**Kick-off memo: compact servo motor with holding brake**

Our machine-building customers need a three-phase synchronous servo motor for belt and spindle axes. It must hold its load when power is removed. We plan 10,000 a year. We run our own lines and can justify dedicated tooling, but bearings, feedback and connectors should be catalogue items.

**Performance**
- 3.1 Nm continuous at 3,750 rpm, 15 Nm peak, in still air at 40 °C.
- Survive 7,000 rpm without load.
- Smooth slow running for positioning.
- 460 N radial belt load at the middle of the shaft end, for 10,000 hours at rated speed.
- Hold at least 8 Nm with power off, hot or cold.

**Electrical neighbours**
- The inverter runs on 230 V and gives 5 A continuously and 30 A peak.
- Its brake output gives 24 V and 1 A.
- It reads a resolver with one pole pair at 10 V and 4 kHz, and has one winding-temperature input.
- Existing cable sets have M23 plugs: six-pole power and twelve-pole signal. Each cable must be able to leave to the front, the rear or one side.

**Mechanical neighbours**
- Flange to IEC 60072 FF100: 80 j6 spigot, 3 mm high, and four 7 mm holes on a 100 mm circle for M6 socket-head screws.
- Attachments use four M4 threads on a 66 mm circle in the spigot's face and need a 50 mm recess, 15 mm deep.
- Shaft end 14 k6 x 30, plain, with an M5 centre thread.

**Limits**
- 100 mm wide with the cables to front or rear, 150 mm high over the connectors, and 250 mm long behind the flange face.
- 7 kg.
- IP54 at least.

**Production and service**
- The feedback must be set to zero with the winding energised, once the rotor runs in its bearings.
- A motor with a failed winding may be given a new stator as a unit.

**Design reasoning**

Stations are in mm behind the flange face.

**1. What the loads ask for**
- The belt pulls 15 mm in front of the flange face. With bearing centres at 29 and 164, the front bearing carries 460 x 179 / 135 = 610 N and the rear one 150 N.
- Peak torque on the 14 mm shaft end gives 15,000 / 539 = 28 MPa in shear. The belt adds 460 x 15 / 269 = 26 MPa in bending at its shoulder. Trebled for the sharp corner, that is 78 MPa, against the 250 MPa or so that C45 endures.
- The housing joint in front of the stator must pass 15 Nm, those behind it the brake's torque.

**2. Torque from a 45 mm bore**
- A 60 mm stack with a 45 mm bore works at 3.1 / (2π x 0.0225² x 0.06) = 16 kPa of shear on the bore, which suits natural cooling. The peak needs 79 kPa and saturates the iron.
- Eight poles and twelve single-tooth coils keep the winding heads short. A distributed winding would cross its heads and spend length that the brake needs.
- Each coil has 38 turns of 0.8 mm wire. I estimate 0.7 Nm/A, so 3.1 Nm takes about 4.4 A. At 30 A the saturated iron leaves about 15.5 Nm.
- Back-EMF is about 41 V per 1,000 rpm, or 154 V at rated speed. With the winding's own drop I expect about 190 V, inside the 230 V supply.

**3. Winding coils in the open**
- A one-piece lamination would need a winding needle between the coils. The slot is only about 5.9 mm wide at its root, and the needle's lane would stay empty of copper.
- I split the stack into a tooth star and a yoke. Wound bobbins slide onto the star from outside, and the yoke is shrunk over it, 0.05 mm tight across the tips. The price is a closed bridge between teeth, relieved to 0.55 mm so that it leaks little flux.
- Flux alternates at 3,750 / 60 x 4 = 250 Hz. Both sheets are 0.5 mm electrical steel M400-50A. Plain low-carbon strip has about a third of its resistivity, so its eddy loss would be about three times as high.

**4. Getting the heat out**
- At 6 A, which gives 4.2 Nm at standstill, the wire carries 6 / 0.503 = 12 A/mm², too much for coils standing in air. Epoxy fills slots, heads and connection board in one vacuum pour.
- The housing is shrunk onto the yoke by 0.15 mm. An H7 bore may take 0.03 of that. Aluminium outgrows steel by 11.5e-6 x 80 x 130 = 0.12 mm at 150 °C, so the grip just lasts to there with the yoke at full size. The yoke's tolerance must be added to the 0.15 mm before release. A 3 mm pin in a keyway clocks the stack.

**5. A rotor that runs smoothly and holds together**
- Twelve teeth and eight poles repeat their cogging every 15°. Three magnet rows stepped by 5° cancel its main part.
- The 24 magnets sit on a 37.5 mm steel core under a 0.25 mm aramid band, which leaves a 0.5 mm gap. At 7,000 rpm, 0.161 kg of magnets at 20.25 mm radius load the band with 1,750 / 2π / (0.25 x 60) = 19 MPa.
- Brass balance rings close both ends. They carry no flux and drill easily.

**6. A brake gap of 0.3 mm that heat must not change**
- The permanent-magnet brake sits between stator and rear bearing. If the front bearing located the shaft, the 132 mm of aluminium from there to the brake's wall would outgrow steel and widen the gap by 11.5e-6 x 132 x 60 = 0.09 mm over 60 K, nearly a third of it. So the rear 6202 locates, and the front 6004 floats on a wave spring.
- One nut clamps brake hub, shims, support ring and inner ring. The brake's body clamps the outer ring. Only the shim pack sets the gap.
- A 4 mm dowel at 30 mm radius takes the brake's 12 Nm: 400 N, or 32 MPa in shear.
- For the 6004, taking C = 9.4 kN, life is (9,400 / 610)³ = 3,660 million turns, or 16,000 h at 3,750 rpm.

**7. Four housing sections instead of one deep casting**
- A single casting 200 mm deep would grow 3.5 mm a side at 1° draft, as much as the whole wall beside the stack. It would also need its stator bore turned far inside.
- The stator section has a constant outline, so it is extruded. Front shield and rear housing carry hubs, ribs and bosses, so they are die-cast in A380, as is the tapering winding ring. All three are turned only at seats and joints.
- Joints are 84 mm registers with O-rings. The 1 mm cord sits in 0.8 mm of depth, a 20% squeeze.
- Four M4 x 170 tie screws at 2.2 Nm give about 2.75 kN each. Joint friction holds 0.1 x 11,000 x 0.042 = 46 Nm against 15.

**8. Feedback that can be turned to zero**
- A housed encoder brings its own bearings and a coupling, and adds length. A frameless resolver sits directly on the shaft's tail.
- Three clamps let its case turn until zero is found, then lock it. Only the rear cover has to be off.

**9. Leads past a turning brake**
- A moulded duct carries phase and sensor leads over the armature to a window under the connector plate.
- Service loops in the resolver's room let contacts be crimped outside the connectors. A collar in the cover keeps the loops off the turning nut.
- The M23 sockets stand 31 mm apart sideways and 20 mm apart lengthwise. Each swivels through 259°.
- The earth contact makes first. Lock washers bond the connectors to the plate, and the earth lead has its own M4 screw.

**Making, at 10,000 a year**
- Die casting: front shield, winding ring, rear housing, cover, connector plate. Deep walls need draft, and the first three pieces need 0.5 mm of stock on turned faces.
- Extruding, sawing and turning: stator housing.
- Stamping: both stator sheets, 120 of each per motor, and the resolver clamps.
- Turning: shaft (its seats ground), rotor core, balance rings.
- Moulding: bobbins and duct in PA6-GF30, caps in TPE.
- Die cutting: gaskets, phase separators, labels.
- Winding: coils and magnet band. Etching: connection board.
- Heading and thread rolling: tie screws.
- Bought: bearings, seals, brake, resolver, magnets, connectors, sensors, small fasteners.

**Assembly**
1. Bond both stacks, fit the wound bobbins, shrink on the yoke, add separators, board, sensors and duct.
2. Pin the housing, heat it, slide it over the stack to its shoulder, and pot.
3. Build and balance the rotor. Fit front bearing and brake, gauge the shims, add rear bearing and nut.
4. Join winding ring and front shield to the stator, and guide the rotor in between centres.
5. Pass the leads through the rear housing's window, slide the housing on, and tighten ties and then brake screws. Press in the shaft seal.
6. Fit and align the resolver, wire the connectors, close the cover, and add caps and labels.

For service, the cover gives access to resolver and leads. The brake needs the rear housing off. The potted stator is replaced whole.

**Check against the brief**
- 3.1 Nm continuous at 40 °C: to be tested. I estimate a mean winding temperature near 125 °C at 6 A standstill, with class F wire and resin. PET separators are usually rated 130 °C or lower, so a class F film must replace them.
- 15 Nm peak: to be tested. The estimate of 15.5 Nm leaves little margin, and warm magnets lose about 0.1% of their flux per kelvin. The hot torque must be calculated first, and the stack lengthened if it falls short.
- 3,750 rpm on 230 V: to be tested; estimated need 190 V.
- 7,000 rpm: band at 19 MPa; overspeed run to be tested.
- Smooth running: to be tested.
- 460 N for 10,000 h: met, 16,000 h at the more heavily loaded front bearing.
- Holding 8 Nm: 12 Nm rated cold, about 10 Nm expected hot; to be tested hot.
- Brake supply: met, 16 W at 24 V is 0.67 A of the 1 A.
- Resolver: met, one pole pair at 10 V and 4 kHz. Temperature input and M23 cable sets: six and twelve poles fit, but the buyer must still tell us the pin order and whether the input reads a KTY 83-110 in series with two PTCs. Catalogue bearings, feedback and connectors: met with 6004, 6202, a size 15 resolver and M23.
- Cable directions: met, 259° of swivel where 180° is needed; sideways, power and signal leave on opposite sides.
- Flange, attachment face and shaft end: met, with spigot 80 j6 x 3, four 7 mm holes on 100 mm, four M4 on 66 mm, recess 50 x 15, and shaft 14 k6 x 30 with M5.
- Width 89 of 100 mm with the connectors to front or rear, height 132.5 of 150 mm: met. Length 222 of 250 mm to the rear-facing signal connector's cap: met.
- Mass at most 6.0 kg, of 7 kg: met.
- IP54: to be tested.
- Zero setting with the winding energised: met. Stator replaceable as a unit: met, but the rating label crosses the front joint and must be renewed.

**Trade-offs I accept**
- The flange holes take M6 heads with 0.4 mm to spare. An 11 mm washer must sit 0.1 mm off centre, and a 12 mm one doesn't fit.
- Tie holes leave 1.5 mm of wall to the register sockets, and 1.2 mm at the lead-in.
- With the body 60 K warmer, each tie may reach 4.2 kN and press 187 MPa into the casting under its head. A380 yields near 160 MPa, so this one stays open: the ties need wider heads, and the cover notches to suit, before release. Settling there is to be tested.

design.py (build123d, millimetres) builds the pieces and their assembly, and ends with product, the parts list, where each made piece names the folder of its shop programs. Its other words: bodies: what moves as one, the first standing still; joins: how the copies of a body hold; joints: a tree, each at 0 in the pose drawn; cables: drawn only; order: each copy with the way it comes from, and how far; show: about six seconds of the product at work; stands: false if it is held, hung or bolted down; mounted: what a wall, door or bench holds; in_place: wound, tied or threaded where it sits; carries: the load of its use; yearly: how many are made in a year; spec: the ratings, loads, sizes and flows of such a product; drives: what moves each axis; tools: tool points with their payload. Part 1 of 2:

FILE: design.py
"""Synchronous servo motor, frame 89, with holding brake and resolver.

Stations (names in _AT) are measured from the flange face toward the rear. Pieces on the motor's axis are
built with z along that axis and y up.
"""

import math
from functools import cache

from build123d import *


# ---- Body
HALF = 44.5  # half the frame size, and the height of the axis
STATOR_AT, RING_AT, REAR_AT, COVER_AT, LENGTH = 49, 109, 128, 200, 203
STACK_L, RING_L, REAR_L = RING_AT - STATOR_AT, REAR_AT - RING_AT, COVER_AT - REAR_AT
LOBE_OUT, LOBE_ALONG = 39, 23  # centres of the eight lobes
BULGE_HALF = 16  # the sides' bulge is measured this far from their middle
STATOR_HALF, FRONT_HALF = 43.5, 44.1
SLIM = dict(corner=0.5, bulge=1.2, pad_r=None)  # section of front shield and stator housing
FULL = dict(corner=1.5, bulge=2.2, pad_r=2)  # section of winding ring, rear housing and cover
FLUTES, FLUTE_R = (-22.5, -19.5, 19.5, 22.5), 0.5  # fine grooves beside the label
DRAFT = 1
STOCK = 0.5  # left on cast faces that are machined
RING_EDGE, REAR_EDGE = 1, 0.5  # cast bevels at the front of ring and rear housing
TIE_ALONG, TIE_OUT = 23.3, 39.4  # outboard in their lobes, for 1.5 of wall to the sockets
TIES = [(i * TIE_ALONG, j * TIE_OUT) for j in (1, -1) for i in (1, -1)]
SIDE_LOBES = [(i * LOBE_OUT, j * LOBE_ALONG) for j in (1, -1) for i in (1, -1)]
TIE_D, TIE_L, TIE_SHANK, TIE_ROLLED, TIE_HEAD, TIE_KEY = 4, 170, 3.6, 16, (7, 4), (3, 2.2)
TIE_HOLE, TIE_LEAD, TIE_THREAD = 4.5, 10, 10.5  # clearance, its depth in the front shield, and the thread beyond
TIE_CORE = (1.95, 1.6, 10)  # root radius, tip radius and depth of the cored lead before each tie hole
REGISTER_D, REGISTER_L, REGISTER_PLAY, SOCKET_L = 84, 6, 0.08, 6.5  # the three housing joints
STATOR_PLAY = REGISTER_PLAY + 0.06  # as turned; the shrink fit swells the stator housing's spigots by the difference
ORING_D, ORING_CORD = 82, 1
GROOVE_D, GROOVE_W, GROOVE_FROM = 82.4, 1.4, 2  # O-ring groove, from the register's shoulder
LEAD = 0.5  # lead-in chamfers

# ---- Flange, IEC 60072 FF100
FLANGE_T, FLANGE_CORNER_D = 8, 120
SPIGOT_D, SPIGOT_H = 80, 3  # j6
MOUNT_PCD, MOUNT_HOLE = 100, 7  # for ISO 4762 M6 screws on ISO 7092 washers, 11 across
RECESS_D, RECESS_CHAMFER = 50, 1.5
FACE_PCD, FACE_SCREW, FACE_THREAD = 66, 4, 6

# ---- Front bearing and seal
SEAL_AT, SEAL_D, SEAL_W = 12, 40, 7
WEB_D, SPRING_AT, SPRING_H = 33, 21, 2
FRONT_BEARING = (20, 42, 12)  # 6004
FRONT_BEARING_AT = SPRING_AT + SPRING_H
FRONT_HUB_AT = 36

# ---- Stator
TEETH, SHEET_T = 12, 0.5
SHEETS = round(STACK_L / SHEET_T)
STACK_D, SHRINK_FIT, BORE_D = 80, 0.15, 45  # in an H7 bore the fit holds to 150 C
STOP_D = 77  # inside the shoulder that the stack stops on
STATOR_PIN, STATOR_PIN_AT, PIN_PLAY = (3, 5), 103, 0.1  # ISO 2338, under the label; it clocks the yoke by its keyway
TOOTH_W, TOOTH_ROOT, YOKE_FLAT, TOOTH_TIP = 6.8, 24, 35, 36  # distances from the axis
STAR_FIT, FLANK_PLAY, TIP_R = 0.05, 0.06, 0.3  # the star is tight across its tips and free at its flanks
BRIDGE_R = 1.8  # relief that thins the bridge between two teeth
BOBBIN_WALL, BOBBIN_PLAY, CHEEK_L = 0.8, 0.05, 74
WINDOW_PLAY = (0.2, 0.6)  # of a bobbin, beside the tooth and at each end of a stack of 60 +-0.3
COIL_BEVELS = (0.4, 0.9)  # the top layers stay inside the inner and the outer cheek
PEG_W, PEG_HOLE = 2, 2.3
WIRE_D, WIRE_OUT, WIRE_SIDE = 0.8, 31, 4  # where the coil ends rise to the board
SEPARATOR = (12.8, 68, 0.25)  # width, length, thickness; it fills the slot from bridge to yoke
SEPARATOR_OUT = 29.7
SENSOR_D, SENSOR_OUT, SENSOR_ANGLES = 3.2, 31.5, (45, 15, -15)  # over their sleeves
POTTING_L, POTTED_TO = 8, 123  # length of the front head, and end of the rear one
POWER_LEAD, BRAKE_LEAD, SIGNAL_LEAD = 1.9, 1.3, 1  # diameters
BOARD_AT, BOARD_T, BOARD_D, BOARD_BORE = 118, 1.6, 78, 47
PHASE_OUT, PHASE_ANGLES, PHASE_HOLE = 37.2, (80, 97, 113), 1.5  # pads of the phase leads
SENSE_AT, SENSE_OUT, SENSE_ANGLE = 121.2, (36.8, 38), 68  # the sensors' leads, in the resin and in the duct
COIL_HOLE, SENSOR_HOLE = 1.1, 3.4
DUCT_IN, DUCT_OUT, DUCT_WALL, DUCT_END_AT, DUCT_TABS = 35.3, 39.2, 0.9, 157, (68, 105)

# ---- Rotor
END_D, END_L, END_CHAMFER = 14, 30, 1  # DIN 748 shaft end, k6
CENTRE_SCREW, CENTRE_THREAD, CENTRE_SINK = 5, 12.5, 7  # DIN 332 centre thread, its depth
COLLAR_D, SEAT_D, PRESS = 26, 22, 0.04
CORE_D, MAGNET_T, BAND_T, BALANCE_T = 37.5, 3, 0.25, 4
POLES, MAGNET_ROWS, MAGNET_ARC, MAGNET_SKEW = 8, 3, 42, 5
MAGNET_D = CORE_D + 2 * MAGNET_T

# ---- Brake and rear bearing
# One nut clamps hub, shims, support ring and inner ring against the shaft's shoulder, and the brake's body clamps the outer ring.
# So the shims alone set the brake's gap, and nothing floats.
HUB_AT, HUB_L, HUB_BORE, HUB_D = 126, 30.5, 17, 27
SHIM_D, SHIM_T, SUPPORT_T = 21, 0.5, 1.5  # DIN 988; the pack is picked from 0.3 to 0.7
KEY_AT, KEY_W, KEY_L, KEY_DEPTH = 141, 5, 20, 3  # DIN 6885 A
BRAKE_AT, BRAKE_L, BRAKE_D, BRAKE_GAP, BRAKE_PCD, BRAKE_THREAD = 133, 28, 70, 0.3, 53, 10
BRAKE_END_AT = BRAKE_AT + BRAKE_L
PILOT_L, PILOT_PLAY = 3, 0.08  # the bore in the rear housing that centres the brake by its outside
BRAKE_RECESS_D = 40  # the brake bears on the face of the bearing's outer ring and stays clear of its outside
DOWEL, DOWEL_OUT, DOWEL_DEEP = (4, 12), 30, 7  # ISO 2338; it clocks the brake and takes its torque
WALL_AT, WALL_END_AT = BRAKE_END_AT + 0.2, 165  # bearing wall; the brake stands just off it, on the outer ring
PILOT_AT = WALL_AT - PILOT_L
BRAKE_BOSS_AT, BRAKE_BOSS_D, BRAKE_FIRST = 169, 9, 30  # under the brake's screws, and the first one's angle
REAR_BEARING = (15, 35, 11)  # 6202
SEAT_AT = HUB_AT + HUB_L + SHIM_T + SUPPORT_T
SEAT_END_AT = SEAT_AT + REAR_BEARING[2]
SHOULDER_D = 30  # in housing and brake
LOCKNUT_D, LOCKNUT_H, LOCKNUT_RELIEF_AT, LOCKNUT_RELIEF_D = 25, 5, 168.3, 13.5  # DIN 981 KM2, M15 x 1

# ---- Resolver
RESOLVER_AT, RESOLVER_D, RESOLVER_L, RESOLVER_BORE, RESOLVER_LIP = 174.5, 37, 16, 10, 2.5
CLAMP_AT = RESOLVER_AT + RESOLVER_LIP
CLAMP_PCD, CLAMP_D, CLAMP_FLAT, CLAMP_T, CLAMP_THREAD = 45, 10, 3.9, 2, 8.5
CLAMP_GAP = 0.2  # the lip stands so far above the bosses: each clamp meets it first, and then rocks onto its boss's outer edge
CLAMP_BOSS_AT = CLAMP_AT - CLAMP_GAP
NUT_D, NUT_PITCH, NUT_H, WASHER_T, RELIEF_AT, RELIEF_W, RELIEF_D, TAIL_AT = 8, 1, 6.8, 1.6, 190, 2, 6.5, 200
EARTH, EARTH_AT, EARTH_THREAD, LUG_T, LOCK_T = (-31.5, 0), 176, 8, 0.8, 0.5

# ---- Rear cover
MOUTH_R, TIE_BOSS_R, TIE_NOTCH_R = 40, 7.2, 3.9
SHROUD_R, SHROUD_T, SHROUD_AT = 13, 1.3, 190.6  # a collar in the cover, 0.6 off the resolver, shuts the leads out from the turning nut
COVER_THREAD, COVER_GAP, COVER_GASKET_T, COVER_GASKET_R = 9, 1, 1.5, 43.1

# ---- Connector plate and connectors
DECK_AT, DECK_W, DECK_UNDER, DECK_TOP, DECK_R = 147, 73, 40, 44.5, 3.5
PLATE_L, PLATE_W, PLATE_T, PLATE_R, PLATE_EDGE = 51, 72, 4, 3, 0.6
PLATE_AT = 173  # its middle
PLATE_SCREWS = [(i * 22, j * 32.5) for j in (1, -1) for i in (1, -1)]
SINK_D = 5.8  # ISO 14581 M3
WINDOW_L, WINDOW_W, WINDOW_R, WINDOW_FLOOR = 33, 36, 4, 31
GASKET_OUT, GASKET_PLAY, GASKET_T, GASKET_SEAT = (46, 58, 6), 0.2, 1.5, 1
BLIND_BOSS, BLIND_THREAD = (6.4, 5.5), 6  # for the two screws over the window
SMALL_LOCK_T = 0.4  # DIN 6798 A 3.2, under those two and under the screws of the resolver's clamps
POWER, SIGNAL = (-10, -15.5), (10, 15.5)  # the connectors' places on the plate
BASE_W, BASE_T, BASE_H, BASE_PITCH = 28, 2.5, 6.5, 22.6
LEAD_HOLE, NECK_D, NECK_H, NECK_PLAY = 18, 22, 12, 0.06
BASE_RING_D, BASE_RING_CORD, BASE_GROOVE = 20, 1.5, (2, 1.2)  # the O-ring under each connector
ELBOW_D, ELBOW_H, ELBOW_L = 27, 23.5, 16
NOSE_FROM, NOSE_TAPER = -5, 8  # the elbow narrows toward its crown, from so far under its level axis
THREAD_D, THREAD_L = 23, 20  # M23 x 1
INSERT_D, INSERT_L, CONTACT_TAIL, CONTACT_L = 19, 11, 3, 21
POWER_CONTACT_L, EARTH_CONTACT_L = 19, 22  # earth makes first and breaks last
CAP_D, CAP_L, RIM_D, RIM_T, RIM_RIBS = 26.2, 23, 28, 3, 36
CAP_TAB = (14, 16, 3)  # the grip on top of the rim: width, height over the axis, corner radius

# ---- Labels
FOIL_T = 0.15
LABEL_AT, LABEL_L, LABEL_W, LABEL_R = 39.5, 68, 33, 1.5
WARNING_AT, WARNING_SIDE, WARNING_DROP = 177, 29, 1.5

PITCH = {3: 0.5, 4: 0.7, 5: 0.8}
UP = (Align.CENTER, Align.CENTER, Align.MIN)
DOWN = (Align.CENTER, Align.CENTER, Align.MAX)


def tan(degrees):
    return math.tan(math.radians(degrees))


def polar(r, degrees):
    return r * math.cos(math.radians(degrees)), r * math.sin(math.radians(degrees))


def circle_of(d, count, first=0):
    return [polar(d / 2, first + k * 360 / count) for k in range(count)]


MOUNT_HOLES, FACE_HOLES = (circle_of(d, 4, 45) for d in (MOUNT_PCD, FACE_PCD))
BRAKE_SCREWS, CLAMP_SCREWS = circle_of(BRAKE_PCD, 3, BRAKE_FIRST), circle_of(CLAMP_PCD, 3, BRAKE_FIRST + 60)
BASE_SCREWS = [(i * BASE_PITCH / 2, j * BASE_PITCH / 2) for j in (1, -1) for i in (1, -1)]
POWER_PINS, SIGNAL_PINS = circle_of(10, 6), circle_of(12, 9, 90) + circle_of(5, 3, 90)
EARTH_PIN = POWER_PINS[3]
TOOTH_ANGLES = [k * 360 / TEETH for k in range(TEETH)]
HALF_SLOT = 180 / TEETH


# ======== Sketches and features that several pieces share

def profile(points, radius=0):
    """Half a section through the z axis, from (r, z) points; a third number rounds that corner."""
    with BuildSketch() as sketch:
        Polygon(*[p[:2] for p in points], align=None)
        for r, z, *own in points:
            if own or radius:
                fillet(sketch.vertices().sort_by_distance((r, z))[0], own[0] if own else radius)
    return Plane.XZ * sketch.sketch


def bulge_radius(bulge):
    return (BULGE_HALF**2 + bulge**2) / (2 * bulge)


def section(half, corner, bulge, pad_r):
    """The body's outline: a round core, three bulged sides, a flat top, and two lobes on each."""
    lobe = half - LOBE_OUT
    flank, core = LOBE_ALONG + lobe, half + corner
    with BuildSketch() as side:
        with Locations((half - bulge_radius(bulge), 0)):
            Circle(bulge_radius(bulge))
        Rectangle(HALF + 1, 2 * LOBE_ALONG, align=(Align.MIN, Align.CENTER), mode=Mode.INTERSECT)
        Rectangle(LOBE_OUT, 2 * flank, align=(Align.MIN, Align.CENTER))
        with Locations((LOBE_OUT, LOBE_ALONG), (LOBE_OUT, -LOBE_ALONG)):
            Circle(lobe)
        fillet([v for v in side.vertices() if v.X > LOBE_OUT + 0.1 and 1 < abs(v.Y) < LOBE_ALONG], 3)
    with BuildSketch() as outline:
        Circle(core)
        Rectangle(2 * LOBE_OUT - 2, 2 * LOBE_OUT - 2, mode=Mode.INTERSECT)
        with PolarLocations(0, 3, 180, 270):
            add(side.sketch)
        with Locations((0, half / 2)):
            RectangleRounded(2 * flank, half, pad_r or lobe)
        fillet([v for v in outline.vertices()
                if abs(math.hypot(v.X, v.Y) - core) < 0.01 and abs(min(abs(v.X), abs(v.Y)) - flank) < 0.01], 1.5)
    return outline.sketch


def barrel(style, *stations):
    """The outer body through (z, half width) stations."""
    return loft([Pos(0, 0, z) * section(half, **style) for z, half in stations], ruled=True, mode=Mode.PRIVATE)


def full_half(z, edge):
    """Half width of ring or rear housing, z behind its front face."""
    return HALF - (z - edge) * tan(DRAFT)


def front_half(z):
    return FRONT_HALF + (STATOR_HALF - FRONT_HALF) * (z - FLANGE_T) / (STATOR_AT - FLANGE_T)


def drill_depth(d, thread):
    """Depth of the full diameter under a thread of that length."""
    return thread + 3 * PITCH[d]


@cache
def tapped(d, thread):
    """A blind tapped hole from z = 0 downward."""
    core, deep = (d - PITCH[d]) / 2, drill_depth(d, thread)
    with BuildPart() as hole:
        revolve(profile([(0, 0), (d / 2, 0), (d / 2, -thread), (core, -thread), (core, -deep), (0, -deep - core / tan(70))]), Axis.Z)
    return hole.part


def cored_lead(root, tip, depth):
    """The short pin that starts a drilled hole in a casting, from z = 0 upward."""
    with BuildPart() as pin:
        Cone(root, tip, depth, align=UP)
    return pin.part


def socket(z, way):
    """(r, z) of a register's bore, from its mouth at z inward along way."""
    r = REGISTER_D / 2
    return [(r + 0.3, z), (r, z + way * 0.3), (r, z + way * SOCKET_L)]


def register(z, way, play=REGISTER_PLAY):
    """(r, z) of a register's spigot, from its shoulder at z outward along way."""
    r, g = (REGISTER_D - play) / 2, GROOVE_D / 2
    steps = [(r, 0), (r, GROOVE_FROM), (g, GROOVE_FROM), (g, GROOVE_FROM + GROOVE_W), (r, GROOVE_FROM + GROOVE_W),
             (r, REGISTER_L - LEAD), (r - LEAD, REGISTER_L)]
    return [(x, z + way * s) for x, s in steps]


def on(points, z):
    return Locations(*[(x, y, z) for x, y in points])


# ======== Housing

SPIGOT = [(SPIGOT_D / 2 - LEAD, -SPIGOT_H), (SPIGOT_D / 2, LEAD - SPIGOT_H), (SPIGOT_D / 2, 0), (FLANGE_CORNER_D / 2 + 1, 0)]
RECESS = [(RECESS_D / 2 + RECESS_CHAMFER, -SPIGOT_H), (RECESS_D / 2, RECESS_CHAMFER - SPIGOT_H), (RECESS_D / 2, SEAL_AT),
          (SEAL_D / 2 + LEAD, SEAL_AT), (SEAL_D / 2, SEAL_AT + LEAD), (SEAL_D / 2, SEAL_AT + SEAL_W),
          (WEB_D / 2, SEAL_AT + SEAL_W), (WEB_D / 2, SPRING_AT)]
FRONT_SEAT = [(FRONT_BEARING[1] / 2 + LEAD, FRONT_HUB_AT), (FRONT_BEARING[1] / 2, FRONT_HUB_AT - LEAD), (FRONT_BEARING[1] / 2, SPRING_AT)]


@cache
def front_shield_casting():
    back, floor = STATOR_AT + STOCK, STATOR_AT - SOCKET_L + STOCK
    with BuildPart() as pocket:  # the hollow round the hub, with eight ribs and four bosses
        revolve(profile([(0, back), (41.7, back), (41.4, floor), (40.5, floor), (40.4, 40.3), (39.4, 39), (38.4, 2.5, 1.5), (29.8, 2.5, 1.5),
                         (29.3, 14, 2), (26.7, 17, 2), (26.1, FRONT_HUB_AT), (0, FRONT_HUB_AT)]), Axis.Z)
        with on(circle_of(70.4, 4, 32) + circle_of(70.4, 4, 58), 2.5):  # a flute thins the wall behind each lobe
            Cone(6.1, 6.6, back - 2.5, align=UP)
        with BuildSketch(Plane.XY.offset(2)):
            with PolarLocations(FACE_PCD / 2, 8):
                Rectangle(20, 4.6)
        extrude(amount=31, taper=1.7, mode=Mode.SUBTRACT)
        with on(FACE_HOLES, 2):
            Cone(4.2, 3.7, 7, align=UP, mode=Mode.SUBTRACT)
    with BuildPart() as casting:
        with BuildSketch(Plane.XY.offset(FLANGE_T)):
            Rectangle(2 * HALF, 2 * HALF)
            Circle(FLANGE_CORNER_D / 2, mode=Mode.INTERSECT)
        extrude(amount=-FLANGE_T - STOCK, taper=1.7)
        add(barrel(SLIM, (FLANGE_T, FRONT_HALF), (back, front_half(back))))
        with Locations((0, 0, -STOCK)):
            Cone(SPIGOT_D / 2 + 0.4, SPIGOT_D / 2 + 0.6, SPIGOT_H, align=DOWN)
        add(pocket.part, mode=Mode.SUBTRACT)
        revolve(profile([(0, -4), (24.7, -4), (24.1, 11.5, 0.8), (19.7, 11.5), (19.3, 18.5, 0.8), (16.1, 18.5), (16, 20), (16.1, 21.5),
                         (20.1, 21.5, 0.8), (20.7, 37), (0, 37)]), Axis.Z, mode=Mode.SUBTRACT)
        with on(TIES, back):
            add(cored_lead(*TIE_CORE), rotation=(180, 0, 0), mode=Mode.SUBTRACT)
        with on(MOUNT_HOLES, -STOCK):
            Cone(3.3, 2.8, FLANGE_T + STOCK, align=UP, mode=Mode.SUBTRACT)
        with on(FACE_HOLES, -SPIGOT_H - STOCK):
            Cone(1.55, 1.25, 8, align=UP, mode=Mode.SUBTRACT)
        for x in FLUTES:
            root, tip = Vector(x, FRONT_HALF, FLANGE_T), Vector(x, front_half(back), back)
            with BuildSketch(Plane.XY.offset(FLANGE_T)):
                with Locations((x, FRONT_HALF)):
                    Circle(FLUTE_R)
            extrude(amount=(tip - root).length + 1, dir=tip - root, mode=Mode.SUBTRACT)
    return casting.part


def make_front_shield():
    with BuildPart() as shield:
        add(front_shield_casting())
        revolve(profile([(0, -5), (SPIGOT[-1][0], -5), *SPIGOT[::-1], *RECESS, *FRONT_SEAT[::-1], (0, FRONT_HUB_AT)]), Axis.Z, mode=Mode.SUBTRACT)
        revolve(profile([(0, STATOR_AT + 2), (60, STATOR_AT + 2), (60, STATOR_AT), *socket(STATOR_AT, -1), (0, STATOR_AT - SOCKET_L)]),
                Axis.Z, mode=Mode.SUBTRACT)
        with on(MOUNT_HOLES, 0):
            Cylinder(MOUNT_HOLE / 2, FLANGE_T, align=UP, mode=Mode.SUBTRACT)
        with on(FACE_HOLES, -SPIGOT_H):
            add(tapped(FACE_SCREW, FACE_THREAD), rotation=(180, 0, 0), mode=Mode.SUBTRACT)
        with on(TIES, STATOR_AT):
            add(tapped(TIE_D, TIE_LEAD + TIE_THREAD), mode=Mode.SUBTRACT)
            Cylinder(TIE_HOLE / 2, TIE_LEAD, align=DOWN, mode=Mode.SUBTRACT)
    return shield.part


@cache
def stator_profile():
    """The extruded section, with stock in its bore."""
    with BuildSketch() as outline:
        add(section(STATOR_HALF, **SLIM))
        with Locations(*[(x, STATOR_HALF) for x in FLUTES]):
            Circle(FLUTE_R, mode=Mode.SUBTRACT)
        with Locations(*TIES):
            Circle(TIE_HOLE / 2, mode=Mode.SUBTRACT)
        Circle(STOP_D / 2 - 0.7, mode=Mode.SUBTRACT)
    return outline.sketch


STOP_BORE = [(STOP_D / 2 + LEAD, -REGISTER_L), (STOP_D / 2, LEAD - REGISTER_L), (STOP_D / 2, 0)]
STACK_BORE = [(STACK_D / 2 + LEAD, STACK_L + REGISTER_L), (STACK_D / 2, STACK_L + REGISTER_L - LEAD), (STACK_D / 2, 0)]
PIN_PLANE = Plane((0, STATOR_HALF, STATOR_PIN_AT - STATOR_AT), z_dir=(0, -1, 0))


def make_stator_housing():
    end = STACK_L + REGISTER_L
    with BuildPart() as housing:
        extrude(stator_profile(), amount=STACK_L)
        revolve(profile([(0, -REGISTER_L), *register(0, -1, STATOR_PLAY)[::-1], *register(STACK_L, 1, STATOR_PLAY), (0, end)]), Axis.Z)
        revolve(profile([(0, -REGISTER_L), *STOP_BORE, *STACK_BORE[::-1], (0, end)]), Axis.Z, mode=Mode.SUBTRACT)
        with Locations(PIN_PLANE):
            Cylinder(STATOR_PIN[0] / 2, STATOR_PIN[1], align=UP, mode=Mode.SUBTRACT)
    return housing.part


@cache
def winding_ring_casting():
    back, end = RING_L + STOCK, RING_L + REGISTER_L + STOCK
    with BuildPart() as casting:
        add(barrel(FULL, (-STOCK, HALF - 1), (RING_EDGE, HALF), (back, full_half(back, RING_EDGE))))
        with Locations((0, 0, back)):
            Cone(REGISTER_D / 2 + 0.7, REGISTER_D / 2 + 0.4, REGISTER_L, align=UP)
        revolve(profile([(0, -STOCK), (41.7, -STOCK), (41.4, SOCKET_L - STOCK), (40.7, SOCKET_L - STOCK), (39.5, end), (0, end)]),
                Axis.Z, mode=Mode.SUBTRACT)  # room for winding head and board
        for z, flip in ((-STOCK, 0), (back, 180)):  # all lobes are cored from both faces
            with on(TIES + [(y, x) for x, y in TIES], z):
                add(cored_lead(*TIE_CORE), rotation=(flip, 0, 0), mode=Mode.SUBTRACT)
    return casting.part


def make_winding_ring():
    end = RING_L + REGISTER_L
    with BuildPart() as ring:
        add(winding_ring_casting())
        revolve(profile([(0, SOCKET_L), *socket(0, 1)[::-1], (60, 0), (60, RING_L), *register(RING_L, 1), (0, end)]), Axis.Z, mode=Mode.INTERSECT)
        with on(TIES, 0):
            Cylinder(TIE_HOLE / 2, RING_L, align=UP, mode=Mode.SUBTRACT)
    return ring.part


def rear(station):
    return station - REAR_AT


DECK = Plane((0, DECK_TOP, rear(PLATE_AT)), x_dir=(0, 0, 1), z_dir=(0, 1, 0))  # the connector plate's seat
DECK_SPLIT = Plane((0, DECK_UNDER, rear(DECK_AT)), x_dir=(1, 0, 0), z_dir=(0, 1, -tan(0.6)))  # the deck's drafted underside
BRAKE_SEAT = [(BRAKE_D / 2 + LEAD + STOCK, rear(PILOT_AT) - STOCK), (BRAKE_D / 2, rear(PILOT_AT) + LEAD), (BRAKE_D / 2, rear(WALL_AT))]
REAR_SEAT = [(REAR_BEARING[1] / 2 + LEAD, rear(WALL_AT)), (REAR_BEARING[1] / 2, rear(WALL_AT) + LEAD), (REAR_BEARING[1] / 2, rear(SEAT_END_AT)),
             (SHOULDER_D / 2, rear(SEAT_END_AT)), (SHOULDER_D / 2, rear(RESOLVER_AT))]
CLAMP_FACE_R = 27.5
RESOLVER_SEAT = [(CLAMP_FACE_R, rear(CLAMP_BOSS_AT)), (RESOLVER_D / 2 + 0.3, rear(CLAMP_BOSS_AT)), (RESOLVER_D / 2, rear(CLAMP_BOSS_AT) - 0.3),
                 (RESOLVER_D / 2, rear(RESOLVER_AT))]
COVER_CORE, BRAKE_CORE = (1.5, 1.25, 8), (1.95, 1.65)  # cored leads of the cover's threads and the brake's holes
FINGER_OUT, FINGER = 37, (4.35, 3.3, 55)  # the front core's finger behind each lobe: root radius, tip radius and length
FINGERS = [polar(FINGER_OUT, math.degrees(math.atan2(y, x))) for x, y in TIES + SIDE_LOBES]
CORES_MEET = rear(SEAT_END_AT) + 3


@cache
def brake_room():
    """What the front core of the rear housing forms."""
    pilot, wall, shoulder = rear(PILOT_AT), rear(WALL_AT) - STOCK, rear(SEAT_END_AT) - STOCK
    with BuildPart() as room:
        revolve(profile([(0, -STOCK), (41.7, -STOCK), (41.4, SOCKET_L - STOCK), (41, SOCKET_L - STOCK), (40.3, pilot, 1.5), (34.7, pilot),
                         (34.4, wall, 0.8), (17.2, wall), (16.7, shoulder, 0.8), (14.6, shoulder), (14.4, CORES_MEET), (0, CORES_MEET)]), Axis.Z)
        with on(TIES, -STOCK):
            add(cored_lead(*TIE_CORE))
        with on(FINGERS, SOCKET_L - STOCK):  # they thin the wall behind the lobes, and reach through the bearing wall up to the rear bosses
            Cone(*FINGER, align=UP)
    return room.part


@cache
def resolver_room():
    """What the rear core of the rear housing forms."""
    back, wall, top, seat = REAR_L + STOCK, rear(WALL_END_AT), rear(CLAMP_BOSS_AT) + STOCK, rear(RESOLVER_AT) + STOCK
    deep = back - wall
    with BuildPart() as room:
        revolve(profile([(0, back), (MOUTH_R, back), (MOUTH_R - deep * tan(1.6), wall, 1.5), (21.8, wall, 0.8), (21.3, top), (18.1, top),
                         (17.9, seat), (14.6, seat), (14.4, CORES_MEET), (0, CORES_MEET)]), Axis.Z)
        with on(TIES, wall - 1):
            Cone(TIE_BOSS_R + deep * tan(1.6), TIE_BOSS_R, deep + 2, align=UP, mode=Mode.SUBTRACT)
        with on(CLAMP_SCREWS, wall - 1):
            Cone(4.1, 3.4, top - wall + 1, align=UP, mode=Mode.SUBTRACT)
        with BuildSketch(Plane.XY.offset(wall - 1)):
            with Locations(EARTH):
                Circle(4.2)
                Rectangle(10, 3, align=(Align.MAX, Align.CENTER))
        extrude(amount=rear(EARTH_AT) - wall + 1, taper=2.8, mode=Mode.SUBTRACT)
        with BuildSketch(Plane.XY.offset(wall - 1)):  # the brake's screws stand on lugs of the hub
            with PolarLocations(BRAKE_PCD / 2 - 2, len(BRAKE_SCREWS), BRAKE_FIRST):
                SlotCenterToCenter(4, BRAKE_BOSS_D)
        extrude(amount=rear(BRAKE_BOSS_AT) - wall + 1, taper=3, mode=Mode.SUBTRACT)
        for holes, z, pin in ((TIES, back, TIE_CORE), (SIDE_LOBES, back, COVER_CORE),
                              (BRAKE_SCREWS, rear(BRAKE_BOSS_AT), (*BRAKE_CORE, BRAKE_BOSS_AT - WALL_AT + STOCK))):
            with on(holes, z):
                add(cored_lead(*pin), rotation=(180, 0, 0))
    return room.part


@cache
def lead_window():
    """What the top slide of the rear housing forms."""
    with BuildPart() as window:
        with BuildSketch(DECK.offset(1)):
            RectangleRounded(WINDOW_L, WINDOW_W, WINDOW_R)
        extrude(amount=WINDOW_FLOOR - DECK_TOP - 1, taper=3)
    return window.part


@cache
def rear_housing_blank():
    """The casting's outside."""
    back, deck_l = REAR_L + STOCK, COVER_AT + STOCK - DECK_AT
    with BuildPart() as deck:
        with BuildSketch(DECK.offset(DECK_UNDER - DECK_TOP - STOCK)):
            with Locations((DECK_AT + deck_l / 2 - PLATE_AT, 0)):
                RectangleRounded(deck_l, DECK_W, DECK_R)
        extrude(amount=DECK_TOP + 2 * STOCK - DECK_UNDER, taper=2.5)
        split(bisect_by=DECK_SPLIT)
    with BuildPart() as blank:
        add(barrel(FULL, (-STOCK, HALF - 0.8), (REAR_EDGE, HALF), (back, full_half(back, REAR_EDGE))))
        add(deck.part)
    return blank.part


def make_rear_housing():
    with BuildPart() as housing:
        add(rear_housing_blank())
        for room in (brake_room(), resolver_room(), lead_window()):
            add(room, mode=Mode.SUBTRACT)
        Box(120, 2 * DECK_TOP, REAR_L, align=UP, mode=Mode.INTERSECT)
        revolve(profile([(0, 0), *socket(0, 1), (BRAKE_SEAT[0][0], SOCKET_L), *BRAKE_SEAT, *REAR_SEAT, *RESOLVER_SEAT[::-1],
                         (CLAMP_FACE_R, REAR_L), (0, REAR_L)]), Axis.Z, mode=Mode.SUBTRACT)
        with BuildSketch(DECK):
            RectangleRounded(*GASKET_OUT)
        extrude(amount=-GASKET_SEAT, mode=Mode.SUBTRACT)
        with BuildSketch(DECK):
            with Locations(*PLATE_SCREWS):
                Circle(3 / 2)
        extrude(amount=-6, mode=Mode.SUBTRACT)
        with on(TIES, 0):
            Cylinder(TIE_HOLE / 2, REAR_L, align=UP, mode=Mode.SUBTRACT)
        with on(BRAKE_SCREWS, rear(WALL_AT)):
            Cylinder(4.5 / 2, BRAKE_BOSS_AT - WALL_AT, align=UP, mode=Mode.SUBTRACT)
        with on([(DOWEL_OUT, 0)], rear(WALL_AT)):
            Cylinder((DOWEL[0] + PIN_PLAY) / 2, WALL_END_AT - WALL_AT, align=UP, mode=Mode.SUBTRACT)
        for screws, z, d, thread in ((SIDE_LOBES, REAR_L, 4, COVER_THREAD), (CLAMP_SCREWS, rear(CLAMP_BOSS_AT), 3, CLAMP_THREAD),
                                     ([EARTH], rear(EARTH_AT), 4, EARTH_THREAD)):
            with on(screws, z):
                add(tapped(d, thread), mode=Mode.SUBTRACT)
    return housing.part


def tie_outline(thread_d):
    """(r, z) from the tip to the top of the head; z = 0 under the head."""
    (d, high), shank, rolled = TIE_HEAD, TIE_SHANK / 2, TIE_ROLLED - TIE_L
    return [(0, -TIE_L), (shank - 0.4, -TIE_L), (thread_d / 2, 0.6 - TIE_L), (thread_d / 2, rolled), (shank, rolled + 0.3), (shank, -0.2), (shank + 0.2, 0),
            (d / 2, 0), (d / 2, high - 0.4), (d / 2 - 0.4, high), (0, high)]


def make_tie_screw():
    with BuildPart() as tie:
        revolve(profile(tie_outline(TIE_D)), Axis.Z)
        with BuildSketch(Plane.XY.offset(TIE_HEAD[1])):
            RegularPolygon(TIE_KEY[0] / 2, 6, major_radius=False)
        extrude(amount=-TIE_KEY[1], mode=Mode.SUBTRACT)
    return tie.part


def make_rear_cover():
    thick, pilot, notch = LENGTH - COVER_AT, math.hypot(*TIES[0]) - TIE_BOSS_R - 0.2, 20
    with BuildPart() as cover:
        with BuildSketch() as outline:
            add(section(full_half(REAR_L, REAR_EDGE), **FULL))
            beside = notch / 2 - TIE_NOTCH_R
            with GridLocations(2 * (TIE_ALONG + beside), 2 * (TIE_OUT + beside), 2, 2):  # for the tie screws' heads
                RectangleRounded(notch, notch, TIE_NOTCH_R, mode=Mode.SUBTRACT)
            with Locations(*SIDE_LOBES):
                Circle(4.5 / 2, mode=Mode.SUBTRACT)
        extrude(amount=thick)
        with BuildSketch():  # the gasket's seat; the lobes round the screws stay as stops
            Rectangle(2 * HALF, 2 * BULGE_HALF)
            Rectangle(2 * (LOBE_OUT - 6), 2 * HALF)
            Circle(COVER_GASKET_R + 0.05)
        extrude(amount=COVER_GAP, mode=Mode.SUBTRACT)
        revolve(profile([(pilot, COVER_GAP), (pilot - 0.15, -1.5), (pilot - 0.6, -2), (pilot - 2, -2), (pilot - 2.3, COVER_GAP)]), Axis.Z)
        rim = SHROUD_AT - COVER_AT
        revolve(profile([(SHROUD_R, rim), (SHROUD_R + SHROUD_T, rim), (SHROUD_R + SHROUD_T + 0.3, COVER_GAP), (SHROUD_R - 0.55, COVER_GAP)]), Axis.Z)
    return cover.part


def make_cover_gasket():
    with BuildPart() as gasket:
        with BuildSketch(mode=Mode.PRIVATE) as mouth:
            Circle(MOUTH_R)
            with Locations(*TIES):
                Circle(TIE_BOSS_R, mode=Mode.SUBTRACT)
            fillet(mouth.vertices(), 2)
        with BuildSketch() as outline:
            Circle(COVER_GASKET_R)
            with Locations(*TIES):
                Circle(TIE_NOTCH_R, mode=Mode.SUBTRACT)
            fillet(outline.vertices(), 1)
            add(mouth.sketch, mode=Mode.SUBTRACT)
        extrude(amount=COVER_GASKET_T)
    return gasket.part


PLATE_TAPS = [(x + u, y + v) for x, y in (POWER, SIGNAL) for u, v in BASE_SCREWS]
BLIND_TAPS = [(x, y) for x, y in PLATE_TAPS if abs(x) < WINDOW_L / 2 and abs(y) < WINDOW_W / 2]
THROUGH_TAPS = [p for p in PLATE_TAPS if p not in BLIND_TAPS]


@cache
def connector_plate_casting():
    with BuildPart() as casting:
        with BuildSketch():
            RectangleRounded(PLATE_L, PLATE_W, PLATE_R)
        extrude(amount=PLATE_T, taper=2)
        fillet(casting.edges().group_by(Axis.Z)[-1], PLATE_EDGE)
        with on((POWER, SIGNAL), 0):
            Cone(LEAD_HOLE / 2, LEAD_HOLE / 2 + 0.3, PLATE_T, align=UP, mode=Mode.SUBTRACT)
        with on(BLIND_TAPS, 0):
            Cone(BLIND_BOSS[0] / 2 - 0.4, BLIND_BOSS[0] / 2, BLIND_BOSS[1], align=DOWN)
    return casting.part


def make_connector_plate():
    with BuildPart() as plate:
        add(connector_plate_casting())
        with on(THROUGH_TAPS, PLATE_T):
            Hole(3 / 2)
        with on(BLIND_TAPS, PLATE_T):
            add(tapped(3, BLIND_THREAD), mode=Mode.SUBTRACT)
        with on(PLATE_SCREWS, PLATE_T):
            CounterSinkHole(3.4 / 2, SINK_D / 2, counter_sink_angle=90)
    return plate.part


def make_plate_gasket():
    """It hugs window and lead holes, so that 3 mm of foam or more lies between them and every through thread."""
    with BuildPart() as gasket:
        with BuildSketch(mode=Mode.PRIVATE) as opening:
            RectangleRounded(WINDOW_L, WINDOW_W, WINDOW_R)
            with Locations(POWER, SIGNAL):
                Circle(LEAD_HOLE / 2)
        with BuildSketch():
            RectangleRounded(GASKET_OUT[0] - GASKET_PLAY, GASKET_OUT[1] - GASKET_PLAY, GASKET_OUT[2])
            add(opening.sketch, mode=Mode.SUBTRACT)
        extrude(amount=GASKET_T)
    return gasket.part


# ======== Stator

def twelve_flats(flat):
    """A polygon with a flat under each tooth."""
    with BuildSketch() as polygon:
        RegularPolygon(flat, TEETH, major_radius=False, rotation=HALF_SLOT)
    return polygon.sketch


def teeth(width, tip, corner):
    with BuildSketch() as bars:
        with PolarLocations(0, TEETH // 2, angular_range=180):
            RectangleRounded(2 * tip, width, corner)
    return bars.sketch


def star_outline():
    with BuildSketch() as star:
        add(twelve_flats(TOOTH_ROOT))
        add(teeth(TOOTH_W, TOOTH_TIP + STAR_FIT / 2, TIP_R))
        with PolarLocations(math.hypot(TOOTH_ROOT, TOOTH_ROOT * tan(HALF_SLOT)), TEETH, HALF_SLOT):
            Circle(BRIDGE_R, mode=Mode.SUBTRACT)
    return star.sketch


def make_tooth_sheet():
    with BuildPart() as sheet:
        with BuildSketch():
            add(star_outline())
            Circle(BORE_D / 2, mode=Mode.SUBTRACT)
        extrude(amount=SHEET_T)
    return sheet.part


def yoke_keyway():
    with BuildSketch() as keyway:
        with Locations((0, STATOR_HALF - STATOR_PIN[1] - 2 * PIN_PLAY)):
            RectangleRounded(STATOR_PIN[0] + PIN_PLAY, STATOR_PIN[1], TIP_R, align=(Align.CENTER, Align.MIN))
    return keyway.sketch


def make_yoke_sheet():
    with BuildPart() as sheet:
        with BuildSketch():
            Circle((STACK_D + SHRINK_FIT) / 2)
            add(twelve_flats(YOKE_FLAT), mode=Mode.SUBTRACT)
            add(teeth(TOOTH_W + FLANK_PLAY, TOOTH_TIP, TIP_R - 0.05), mode=Mode.SUBTRACT)
            add(yoke_keyway(), mode=Mode.SUBTRACT)
        extrude(amount=SHEET_T)
    return sheet.part


# Bobbin, coil, separator and sensor: x points outward along the tooth, z = 0 is the middle of the stack.
BOBBIN_IN, BOBBIN_OUT = TOOTH_ROOT + BOBBIN_PLAY, YOKE_FLAT - BOBBIN_PLAY
BOBBIN_MIDDLE, WINDOW_DRAFT = (BOBBIN_IN + BOBBIN_OUT) / 2, 0.05
TUBE_HALF = TOOTH_W / 2 + WINDOW_PLAY[0] + WINDOW_DRAFT + BOBBIN_WALL
TUBE_END = STACK_L / 2 + WINDOW_PLAY[1] + WINDOW_DRAFT + BOBBIN_WALL + 0.15
STACK_AT = STATOR_AT + STACK_L / 2
BOARD_Z = BOARD_AT - STACK_AT
COIL_IN, COIL_OUT = BOBBIN_IN + BOBBIN_WALL + 0.1, BOBBIN_OUT - BOBBIN_WALL - 0.1


def slot_half(x):
    """How far a coil may reach sideways at x, up to the separator."""
    return x * tan(HALF_SLOT) - SEPARATOR[2] / 2 / math.cos(math.radians(HALF_SLOT))


def bobbin_tube():
    with BuildSketch() as tube:
        shoulder = TUBE_END - 0.15
        Polygon((TUBE_HALF, -shoulder), (TUBE_HALF, shoulder), (0, TUBE_END), (-TUBE_HALF, shoulder), (-TUBE_HALF, -shoulder), (0, -TUBE_END), align=None)
        fillet([v for v in tube.vertices() if abs(v.X) > 1], 1)
    return tube.sketch


@cache
def bobbin_outside():
    with BuildPart() as bobbin:
        extrude(Plane.YZ.offset(BOBBIN_IN) * bobbin_tube(), amount=BOBBIN_OUT - BOBBIN_IN)
        for face, way, top in ((BOBBIN_IN, 1, CHEEK_L / 2), (BOBBIN_OUT, -1, BOARD_Z)):
            edge, middle = face + way * BOBBIN_WALL, face + way * (BOBBIN_WALL + 0.1)
            back, half = (slot_half(x) - BOBBIN_PLAY for x in (min(face, edge), edge))
            with BuildSketch(Plane.XY.offset(-CHEEK_L / 2)):  # a cheek, drafted toward both edges
                Polygon(*[(face, -back), (edge, -half), (middle, 0), (edge, half), (face, back)][::way], align=None)
            extrude(amount=CHEEK_L / 2 + top)
        with Locations((BOBBIN_OUT - BOBBIN_WALL / 2, 0, BOARD_Z)):  # peg for the board
            Box(BOBBIN_WALL, PEG_W, BOARD_T + 0.6, align=UP)
    return bobbin.part


def bobbin_window():
    """It is narrowest in the middle, where its two cores meet."""
    with BuildPart() as window:
        for x, draft in ((BOBBIN_IN, WINDOW_DRAFT), (BOBBIN_MIDDLE, 0), (BOBBIN_OUT, WINDOW_DRAFT)):
            with BuildSketch(Plane.YZ.offset(x)):
                Rectangle(TOOTH_W + 2 * (WINDOW_PLAY[0] + draft), STACK_L + 2 * (WINDOW_PLAY[1] + draft))
        loft(ruled=True)
    return window.part


def make_bobbin():
    with BuildPart() as bobbin:
        add(bobbin_outside())
        add(bobbin_window(), mode=Mode.SUBTRACT)
    return bobbin.part


@cache
def coil_outside():
    with BuildPart() as coil:
        inner, outer = COIL_BEVELS
        for x, back in ((COIL_IN, inner), (COIL_IN + inner, 0), (COIL_OUT - outer, 0), (COIL_OUT, outer)):
            build = slot_half(x) - back - TUBE_HALF
            with BuildSketch(Plane.YZ.offset(x)):
                RectangleRounded(2 * (TUBE_HALF + build), 2 * (TUBE_END + build), 1 + build)
        loft(ruled=True)
        with Locations((WIRE_OUT, WIRE_SIDE, TUBE_END + 1), (WIRE_OUT, -WIRE_SIDE, TUBE_END + 1)):
            Cylinder(WIRE_D / 2, BOARD_Z + BOARD_T - TUBE_END, align=UP)
    return coil.part


def make_coil():
    with BuildPart() as coil:
        add(coil_outside())
        extrude(Plane.YZ.offset(BOBBIN_IN) * bobbin_tube(), amount=BOBBIN_OUT - BOBBIN_IN, mode=Mode.SUBTRACT)
    return coil.part


def make_separator():
    with BuildPart() as strip:
        with BuildSketch():
            RectangleRounded(*SEPARATOR[:2], 0.5)
        extrude(amount=SEPARATOR[2])
    return strip.part


SEPARATOR_PLACE = Location((SEPARATOR_OUT, SEPARATOR[2] / 2, 0), (90, 0, 0))
SENSOR_PLACE = Pos(SENSOR_OUT, 0, SEPARATOR[1] / 2)


@cache
def make_sensor():
    """In its two sleeves; it stands between two coil heads, through a plain hole in the board."""
    with BuildPart() as sensor:
        Cylinder(SENSOR_D / 2, SENSE_AT + 1 - STACK_AT - SEPARATOR[1] / 2, align=UP)
        fillet(sensor.edges().group_by(Axis.Z)[0], 1.2)
    return sensor.part


def turned(x, y, degrees):
    return polar(math.hypot(x, y), degrees + math.degrees(math.atan2(y, x)))


DUCT_AT = BOARD_AT + BOARD_T
PEG_HOLES = [polar(BOBBIN_OUT - BOBBIN_WALL / 2, a) for a in TOOTH_ANGLES]
TAB_HOLES = [polar(DUCT_IN + DUCT_WALL / 2, a) for a in DUCT_TABS]
COIL_PADS = [[turned(WIRE_OUT, side * WIRE_SIDE, a) for side in (1, -1)] for a in TOOTH_ANGLES]  # start, finish
SENSOR_HOLES = [polar(SENSOR_OUT, a) for a in SENSOR_ANGLES]
PHASE_PADS = [polar(PHASE_OUT, a) for a in PHASE_ANGLES]
GROOVES = [polar(PHASE_OUT, a)[0] for a in (SENSE_ANGLE, *PHASE_ANGLES)]
DUCT_EDGES = (GROOVES[-1] - POWER_LEAD / 2 - DUCT_WALL, GROOVES[0] + POWER_LEAD / 2 + DUCT_WALL)


def make_connection_board():
    with BuildPart() as board:
        with BuildSketch():
            Circle(BOARD_D / 2)
            Circle(BOARD_BORE / 2, mode=Mode.SUBTRACT)
            for holes, d in ((PEG_HOLES + TAB_HOLES, PEG_HOLE), (sum(COIL_PADS, []), COIL_HOLE), (SENSOR_HOLES, SENSOR_HOLE), (PHASE_PADS, PHASE_HOLE)):
                with Locations(*holes):
                    Circle(d / 2, mode=Mode.SUBTRACT)
        extrude(amount=BOARD_T)
    return board.part


def duct_strips(outer, strips):
    """Upright strips (middle, width) of the duct's section, from its underside out to that radius."""
    with BuildSketch() as cut:
        for x, width in strips:
            with Locations((x, 0)):
                Rectangle(width, HALF, align=(Align.CENTER, Align.MIN))
        Circle(outer, mode=Mode.INTERSECT)
        Circle(DUCT_IN, mode=Mode.SUBTRACT)
    return cut.sketch


@cache
def make_lead_duct():
    """It carries the stator's leads over the brake's armature to the window, each pressed into a groove."""
    floor, length, entry = DUCT_IN + DUCT_WALL, DUCT_END_AT - DUCT_AT, POTTED_TO + 1 - DUCT_AT
    side_rib, *ribs = [(x + side * (POWER_LEAD + DUCT_WALL) / 2, DUCT_WALL) for x in GROOVES for side in (1, -1)]
    with BuildPart() as duct:
        extrude(duct_strips(floor, [(sum(DUCT_EDGES) / 2, DUCT_EDGES[1] - DUCT_EDGES[0])]), amount=length)
        extrude(duct_strips(DUCT_OUT, ribs), amount=length)
        extrude(Pos(0, 0, entry) * duct_strips(DUCT_OUT, [side_rib]), amount=length - entry)  # the sensors' leads come in before it
        extrude(duct_strips(floor, [(x, PEG_W - 0.4) for x, _ in TAB_HOLES]), amount=-BOARD_T)  # tabs in the board
    return duct.part


def ring_point(station, r, degrees):
    y, z = polar(r, degrees)
    return [station, y, HALF + z]


def outward(degrees):
    return [0, *polar(1, degrees)]


FORWARD, REARWARD, UPWARD = [-1, 0, 0], [1, 0, 0], [0, 0, 1]


def round_the_axis(station, r, first, last):
    """(point, direction) of a lead that runs round the axis from one angle to another."""
    steps = math.ceil(abs(last - first) / 30)
    angles = [first + (last - first) * k / steps for k in range(steps + 1)]
    return [(ring_point(station, r, a), outward(a + math.copysign(90, last - first))) for a in angles]


def sensor_ways():
    """The two links that put the sensors in series, and the two leads from the chain's ends into the duct."""
    inner, outer = SENSE_OUT
    side = SENSOR_OUT + SENSOR_D / 2

    def leaves(a, r, last):
        return [(ring_point(SENSE_AT, side, a), outward(a)), *round_the_axis(SENSE_AT, r, a + math.degrees((r - side) / r), last)]

    links = [[*leaves(a + 1, inner, b - 7), (ring_point(SENSE_AT, side, b - 1), outward(b + 179))] for b, a in zip(SENSOR_ANGLES, SENSOR_ANGLES[1:])]
    ends = [[*leaves(a, r, SENSE_ANGLE - 6), (ring_point(POTTED_TO + 2, r, SENSE_ANGLE), REARWARD)]
            for a, r in ((SENSOR_ANGLES[0] + 1, inner), (SENSOR_ANGLES[-1] - 1, outer))]
    return links, ends


def embedded_lead(way):
    """The room that a sensor's lead takes in the resin."""
    points = [Vector(y, z - HALF, x - STACK_AT) for (x, y, z), _ in way]
    ways = [Vector(y, z, x) for _, (x, y, z) in way]
    points[0] -= ways[0] / 2
    points[-1] += ways[-1] / 2
    with BuildPart() as room:
        with BuildLine():
            Spline(points, tangents=ways)
        with BuildSketch(Plane(points[0], z_dir=ways[0])):
            Circle(SIGNAL_LEAD / 2)
        sweep()
    return room.part

def make_potting():
    """One pour under vacuum, round a mandrel. It fills the slots and the gaps in the bobbins, covers both heads and the board,
    and grips the duct and the leads."""
    bore, face = BORE_D / 2 + 0.1, STACK_L / 2
    with BuildPart() as inserts:
        add(make_bobbin())
        add(make_coil())
        add(Rot(0, 0, HALF_SLOT) * SEPARATOR_PLACE * make_separator())
    with BuildPart() as resin:
        with BuildSketch():
            add(twelve_flats(YOKE_FLAT))
            add(star_outline(), mode=Mode.SUBTRACT)
        extrude(amount=face, both=True)
        for way, r, length in ((-1, STOP_D / 2, POTTING_L), (1, STACK_D / 2, POTTED_TO - RING_AT)):
            head = [(bore, face), (r, face), (r, face + REGISTER_L), (r - LEAD, face + length), (bore, face + length)]
            revolve(profile([(x, way * z) for x, z in head]), Axis.Z)
        with PolarLocations(0, TEETH):
            add(inserts.part, mode=Mode.SUBTRACT)
        revolve(Pos(0, 0, BOARD_Z) * annulus(BOARD_BORE, BOARD_D, BOARD_T), Axis.Z, mode=Mode.SUBTRACT)
        with on(SENSOR_HOLES, SEPARATOR[1] / 2):
            add(make_sensor(), mode=Mode.SUBTRACT)
        with on([(0, 0)], DUCT_AT - STACK_AT):
            add(make_lead_duct(), mode=Mode.SUBTRACT)
        with on(PHASE_PADS, BOARD_Z):
            Cylinder(POWER_LEAD / 2 + 0.05, POTTED_TO - BOARD_AT, align=UP, mode=Mode.SUBTRACT)
        for way in sum(sensor_ways(), []):
            add(embedded_lead(way), mode=Mode.SUBTRACT)
    return resin.solids().sort_by(SortBy.VOLUME)[-1]


# ======== Rotor

COLLAR_AT, SEAT_FROM = FRONT_BEARING_AT + FRONT_BEARING[2], STATOR_AT - BALANCE_T
HUB_SEAT_END_AT = HUB_AT + HUB_L - 0.5  # short of the shims, so that the nut bears on the hub
SHAFT_STEPS = [(END_D, -END_L, 0), (FRONT_BEARING[0], 0, COLLAR_AT), (COLLAR_D, COLLAR_AT, SEAT_FROM), (SEAT_D + PRESS, SEAT_FROM, HUB_AT),
               (HUB_BORE, HUB_AT, HUB_SEAT_END_AT), (REAR_BEARING[0], HUB_SEAT_END_AT, LOCKNUT_RELIEF_AT), (REAR_BEARING[0], LOCKNUT_RELIEF_AT, RESOLVER_AT),
               (RESOLVER_BORE, RESOLVER_AT, RELIEF_AT), (NUT_D, RELIEF_AT, TAIL_AT)]  # diameter, from, to
SHAFT_GROOVES = [(LOCKNUT_RELIEF_D, LOCKNUT_RELIEF_AT, RELIEF_W), (RELIEF_D, RELIEF_AT, RELIEF_W)]
SHAFT_CHAMFERS = [END_CHAMFER, END_CHAMFER, 0, LEAD, 0.3, 0, 0.7, 0.3, 0.8]  # each step's lead-in, on the end away from the collar
GROUND_STEPS = [step for step in SHAFT_STEPS if step[1] not in (COLLAR_AT, LOCKNUT_RELIEF_AT, RELIEF_AT)]


def shaft_outline(stock=0):
    """(r, z) from the drive end to the tail; stock is left on the seats that are ground."""
    points = []
    for (d, z0, z1), c in zip(SHAFT_STEPS, SHAFT_CHAMFERS):
        r, more = d / 2, stock * ((d, z0, z1) in GROUND_STEPS)
        if not c:
            points += [(r + more, z0), (r + more, z1)]
        elif z0 < COLLAR_AT:
            points += [(r - c, z0), (r + more, z0 + c + more), (r + more, z1)]
        else:
            points += [(r + more, z0), (r + more, z1 - c - more), (r - c, z1)]
    return list(dict.fromkeys(points))


def make_shaft():
    with BuildPart() as shaft:
        revolve(profile([(0, -END_L), *shaft_outline(), (0, TAIL_AT)]), Axis.Z)
        for d, z, width in SHAFT_GROOVES:
            revolve(profile([(d / 2, z), (COLLAR_D / 2, z), (COLLAR_D / 2, z + width), (d / 2, z + width)]), Axis.Z, mode=Mode.SUBTRACT)
        with Locations((0, 0, -END_L)):
            add(tapped(CENTRE_SCREW, CENTRE_THREAD), rotation=(180, 0, 0), mode=Mode.SUBTRACT)
            Cone(CENTRE_SINK / 2, 0, CENTRE_SINK / 2 / tan(30), align=UP, mode=Mode.SUBTRACT)
        with BuildSketch(Plane((0, HUB_BORE / 2, KEY_AT), x_dir=(0, 0, 1), z_dir=(0, 1, 0))):
            SlotOverall(KEY_L, KEY_W)
        extrude(amount=-KEY_DEPTH, mode=Mode.SUBTRACT)
    return shaft.part


def sleeve_outline(d, length):
    """(r, z) of a ring that is pressed on the shaft's seat."""
    r = SEAT_D / 2
    return [(r + LEAD, 0), (d / 2, 0), (d / 2, length), (r + LEAD, length), (r, length - LEAD), (r, LEAD)]


def make_rotor_core():
    with BuildPart() as core:
        revolve(profile(sleeve_outline(CORE_D, STACK_L)), Axis.Z)
    return core.part


def make_balance_ring():
    with BuildPart() as ring:
        revolve(profile(sleeve_outline(MAGNET_D, BALANCE_T)), Axis.Z)
    return ring.part


def annulus(inner, outer, length):
    return profile([(inner / 2, 0), (outer / 2, 0), (outer / 2, length), (inner / 2, length)])


MAGNET_L = STACK_L / MAGNET_ROWS


def make_magnet():
    with BuildPart() as magnet:
        revolve(annulus(CORE_D, MAGNET_D, MAGNET_L), Axis.Z, MAGNET_ARC)
    return magnet.part


def make_band():
    with BuildPart() as band:
        revolve(annulus(MAGNET_D, MAGNET_D + 2 * BAND_T, STACK_L + 2 * BALANCE_T), Axis.Z)
    return band.part


# ======== Bearings, brake and resolver

BALL_SHARE, RING_SHARE = 0.28, 0.32  # ball and ring as shares of outside less bore


def inner_ring(bore, outside, width):
    with BuildPart() as ring:
        revolve(annulus(bore, bore + RING_SHARE * (outside - bore), width), Axis.Z)
        with Locations((0, 0, width / 2)):
            Torus((bore + outside) / 4, BALL_SHARE * (outside - bore) / 2 + 0.03, mode=Mode.SUBTRACT)
    return ring.part


def outer_ring(bore, outside, width):
    lip, land = (bore + RING_SHARE * (outside - bore)) / 2 + 0.1, (outside - RING_SHARE * (outside - bore)) / 2
    side = [(land, 1.1), (lip, 1.1), (lip, 0.3), (land, 0.3), (land, 0), (outside / 2, 0)]
    with BuildPart() as ring:
        revolve(profile([*side, *[(r, width - z) for r, z in side[::-1]]]), Axis.Z)
        with Locations((0, 0, width / 2)):
            Torus((bore + outside) / 4, BALL_SHARE * (outside - bore) / 2)
    return ring.part


def make_wave_spring():
    """Four waves, drawn 0.1 into each face that it presses."""
    thick, waves, rise = 0.4, 4, (SPRING_H + 0.2 - 0.4) / 2
    rims = [Edge.make_spline([(*polar(r, a), rise - 0.1 + rise * math.cos(math.radians(waves * a))) for a in range(0, 360, 15)], periodic=True)
            for r in (17.8, FRONT_BEARING[1] / 2 - 0.3)]
    with BuildPart() as spring:
        add(Solid.extrude(Face.make_surface_from_curves(*rims), (0, 0, thick)))
    return spring.part


def make_shaft_seal():
    r, shaft = SEAL_D / 2, FRONT_BEARING[0] / 2
    with BuildPart() as seal:
        revolve(profile([(r, 0), (r, SEAL_W), (shaft + 0.8, SEAL_W), (shaft + 0.8, 4), (shaft - 0.1, 2.2), (shaft - 0.1, 1.8), (shaft + 1, 0.6),
                         (shaft + 3, 0.6), (shaft + 2.4, SEAL_W - 2), (r - 2, SEAL_W - 2), (r - 2, 0)]), Axis.Z)
    return seal.part


def make_locknut():
    r, bore, face = LOCKNUT_D / 2, REAR_BEARING[0] / 2, SHIM_D / 2
    with BuildPart() as nut:
        revolve(profile([(bore, 0), (face, 0), (r, 1.2), (r, LOCKNUT_H), (bore, LOCKNUT_H)]), Axis.Z)
        with PolarLocations(r, 4):
            Box(4, 4, LOCKNUT_H, align=UP, mode=Mode.SUBTRACT)
    return nut.part


def make_key():
    with BuildPart() as key:
        with BuildSketch():
            SlotOverall(KEY_L, KEY_W)
        extrude(amount=KEY_W)
    return key.part


def make_brake_body():
    """The rear housing centres it by its outside; the floor of the recess in its back clamps the bearing's outer ring."""
    r, bore, recess, floor = (BRAKE_D - PILOT_PLAY) / 2, SHOULDER_D / 2, BRAKE_RECESS_D / 2, SEAT_AT - BRAKE_AT
    with BuildPart() as body:
        revolve(profile([(bore, 0), (22, 0), (22, 1), (29, 1), (29, 0), (r - 1, 0), (r, 1), (r, BRAKE_L - LEAD), (r - LEAD, BRAKE_L),
                         (recess + LEAD, BRAKE_L), (recess, BRAKE_L - LEAD), (recess, floor), (bore, floor)]), Axis.Z)
        with on(BRAKE_SCREWS, BRAKE_L):
            add(tapped(4, BRAKE_THREAD), mode=Mode.SUBTRACT)
        with on([(DOWEL_OUT, 0)], BRAKE_L):
            Hole(DOWEL[0] / 2, DOWEL_DEEP)
    return body.part


def make_brake_hub():
    """Hub, flat spring and armature, as released."""
    r, face = HUB_BORE / 2, BRAKE_AT - HUB_AT - BRAKE_GAP
    with BuildPart() as hub:
        revolve(profile([(r, 0), (29, 0), (29, 2.5), (26, 2.5), (26, 3), (33, 3), (33, face), (17, face), (17, 3), (HUB_D / 2, 3),
                         (HUB_D / 2, HUB_L), (r, HUB_L)]), Axis.Z)
        Box(KEY_W, r - KEY_DEPTH + KEY_W + 0.3, HUB_L, align=(Align.CENTER, Align.MIN, Align.MIN), mode=Mode.SUBTRACT)
    return hub.part


def make_resolver_stator():
    r, groove = RESOLVER_D / 2, RESOLVER_LIP + CLAMP_T + 0.3
    with BuildPart() as stator:
        revolve(profile([(r - 2.5, 0), (r, 0), (r, RESOLVER_LIP), (r - 1.3, RESOLVER_LIP), (r - 1.3, groove), (r, groove), (r, RESOLVER_L),
                         (r - 2.5, RESOLVER_L), (r - 2.5, RESOLVER_L - 0.5), (11.5, RESOLVER_L - 0.5, 1), (11.5, 13), (10.7, 13), (10.7, 10), (11.5, 10),
                         (11.5, 6), (10.7, 6), (10.7, 0.7), (r - 2.5, 0.7)]), Axis.Z)
    return stator.part


def make_resolver_rotor():
    r = RESOLVER_BORE / 2
    with BuildPart() as rotor:
        revolve(profile([(r, 0), (7.5, 0), (7.5, 0.7), (10.3, 0.7), (10.3, 6), (7.5, 6), (7.5, 8), (9.8, 8, 0.8), (9.8, 10), (10.3, 10), (10.3, 13), (9.8, 13),
                         (9.8, RESOLVER_L - 0.5, 1), (7.5, RESOLVER_L - 0.5), (7.5, RESOLVER_L), (r, RESOLVER_L)]), Axis.Z)
    return rotor.part
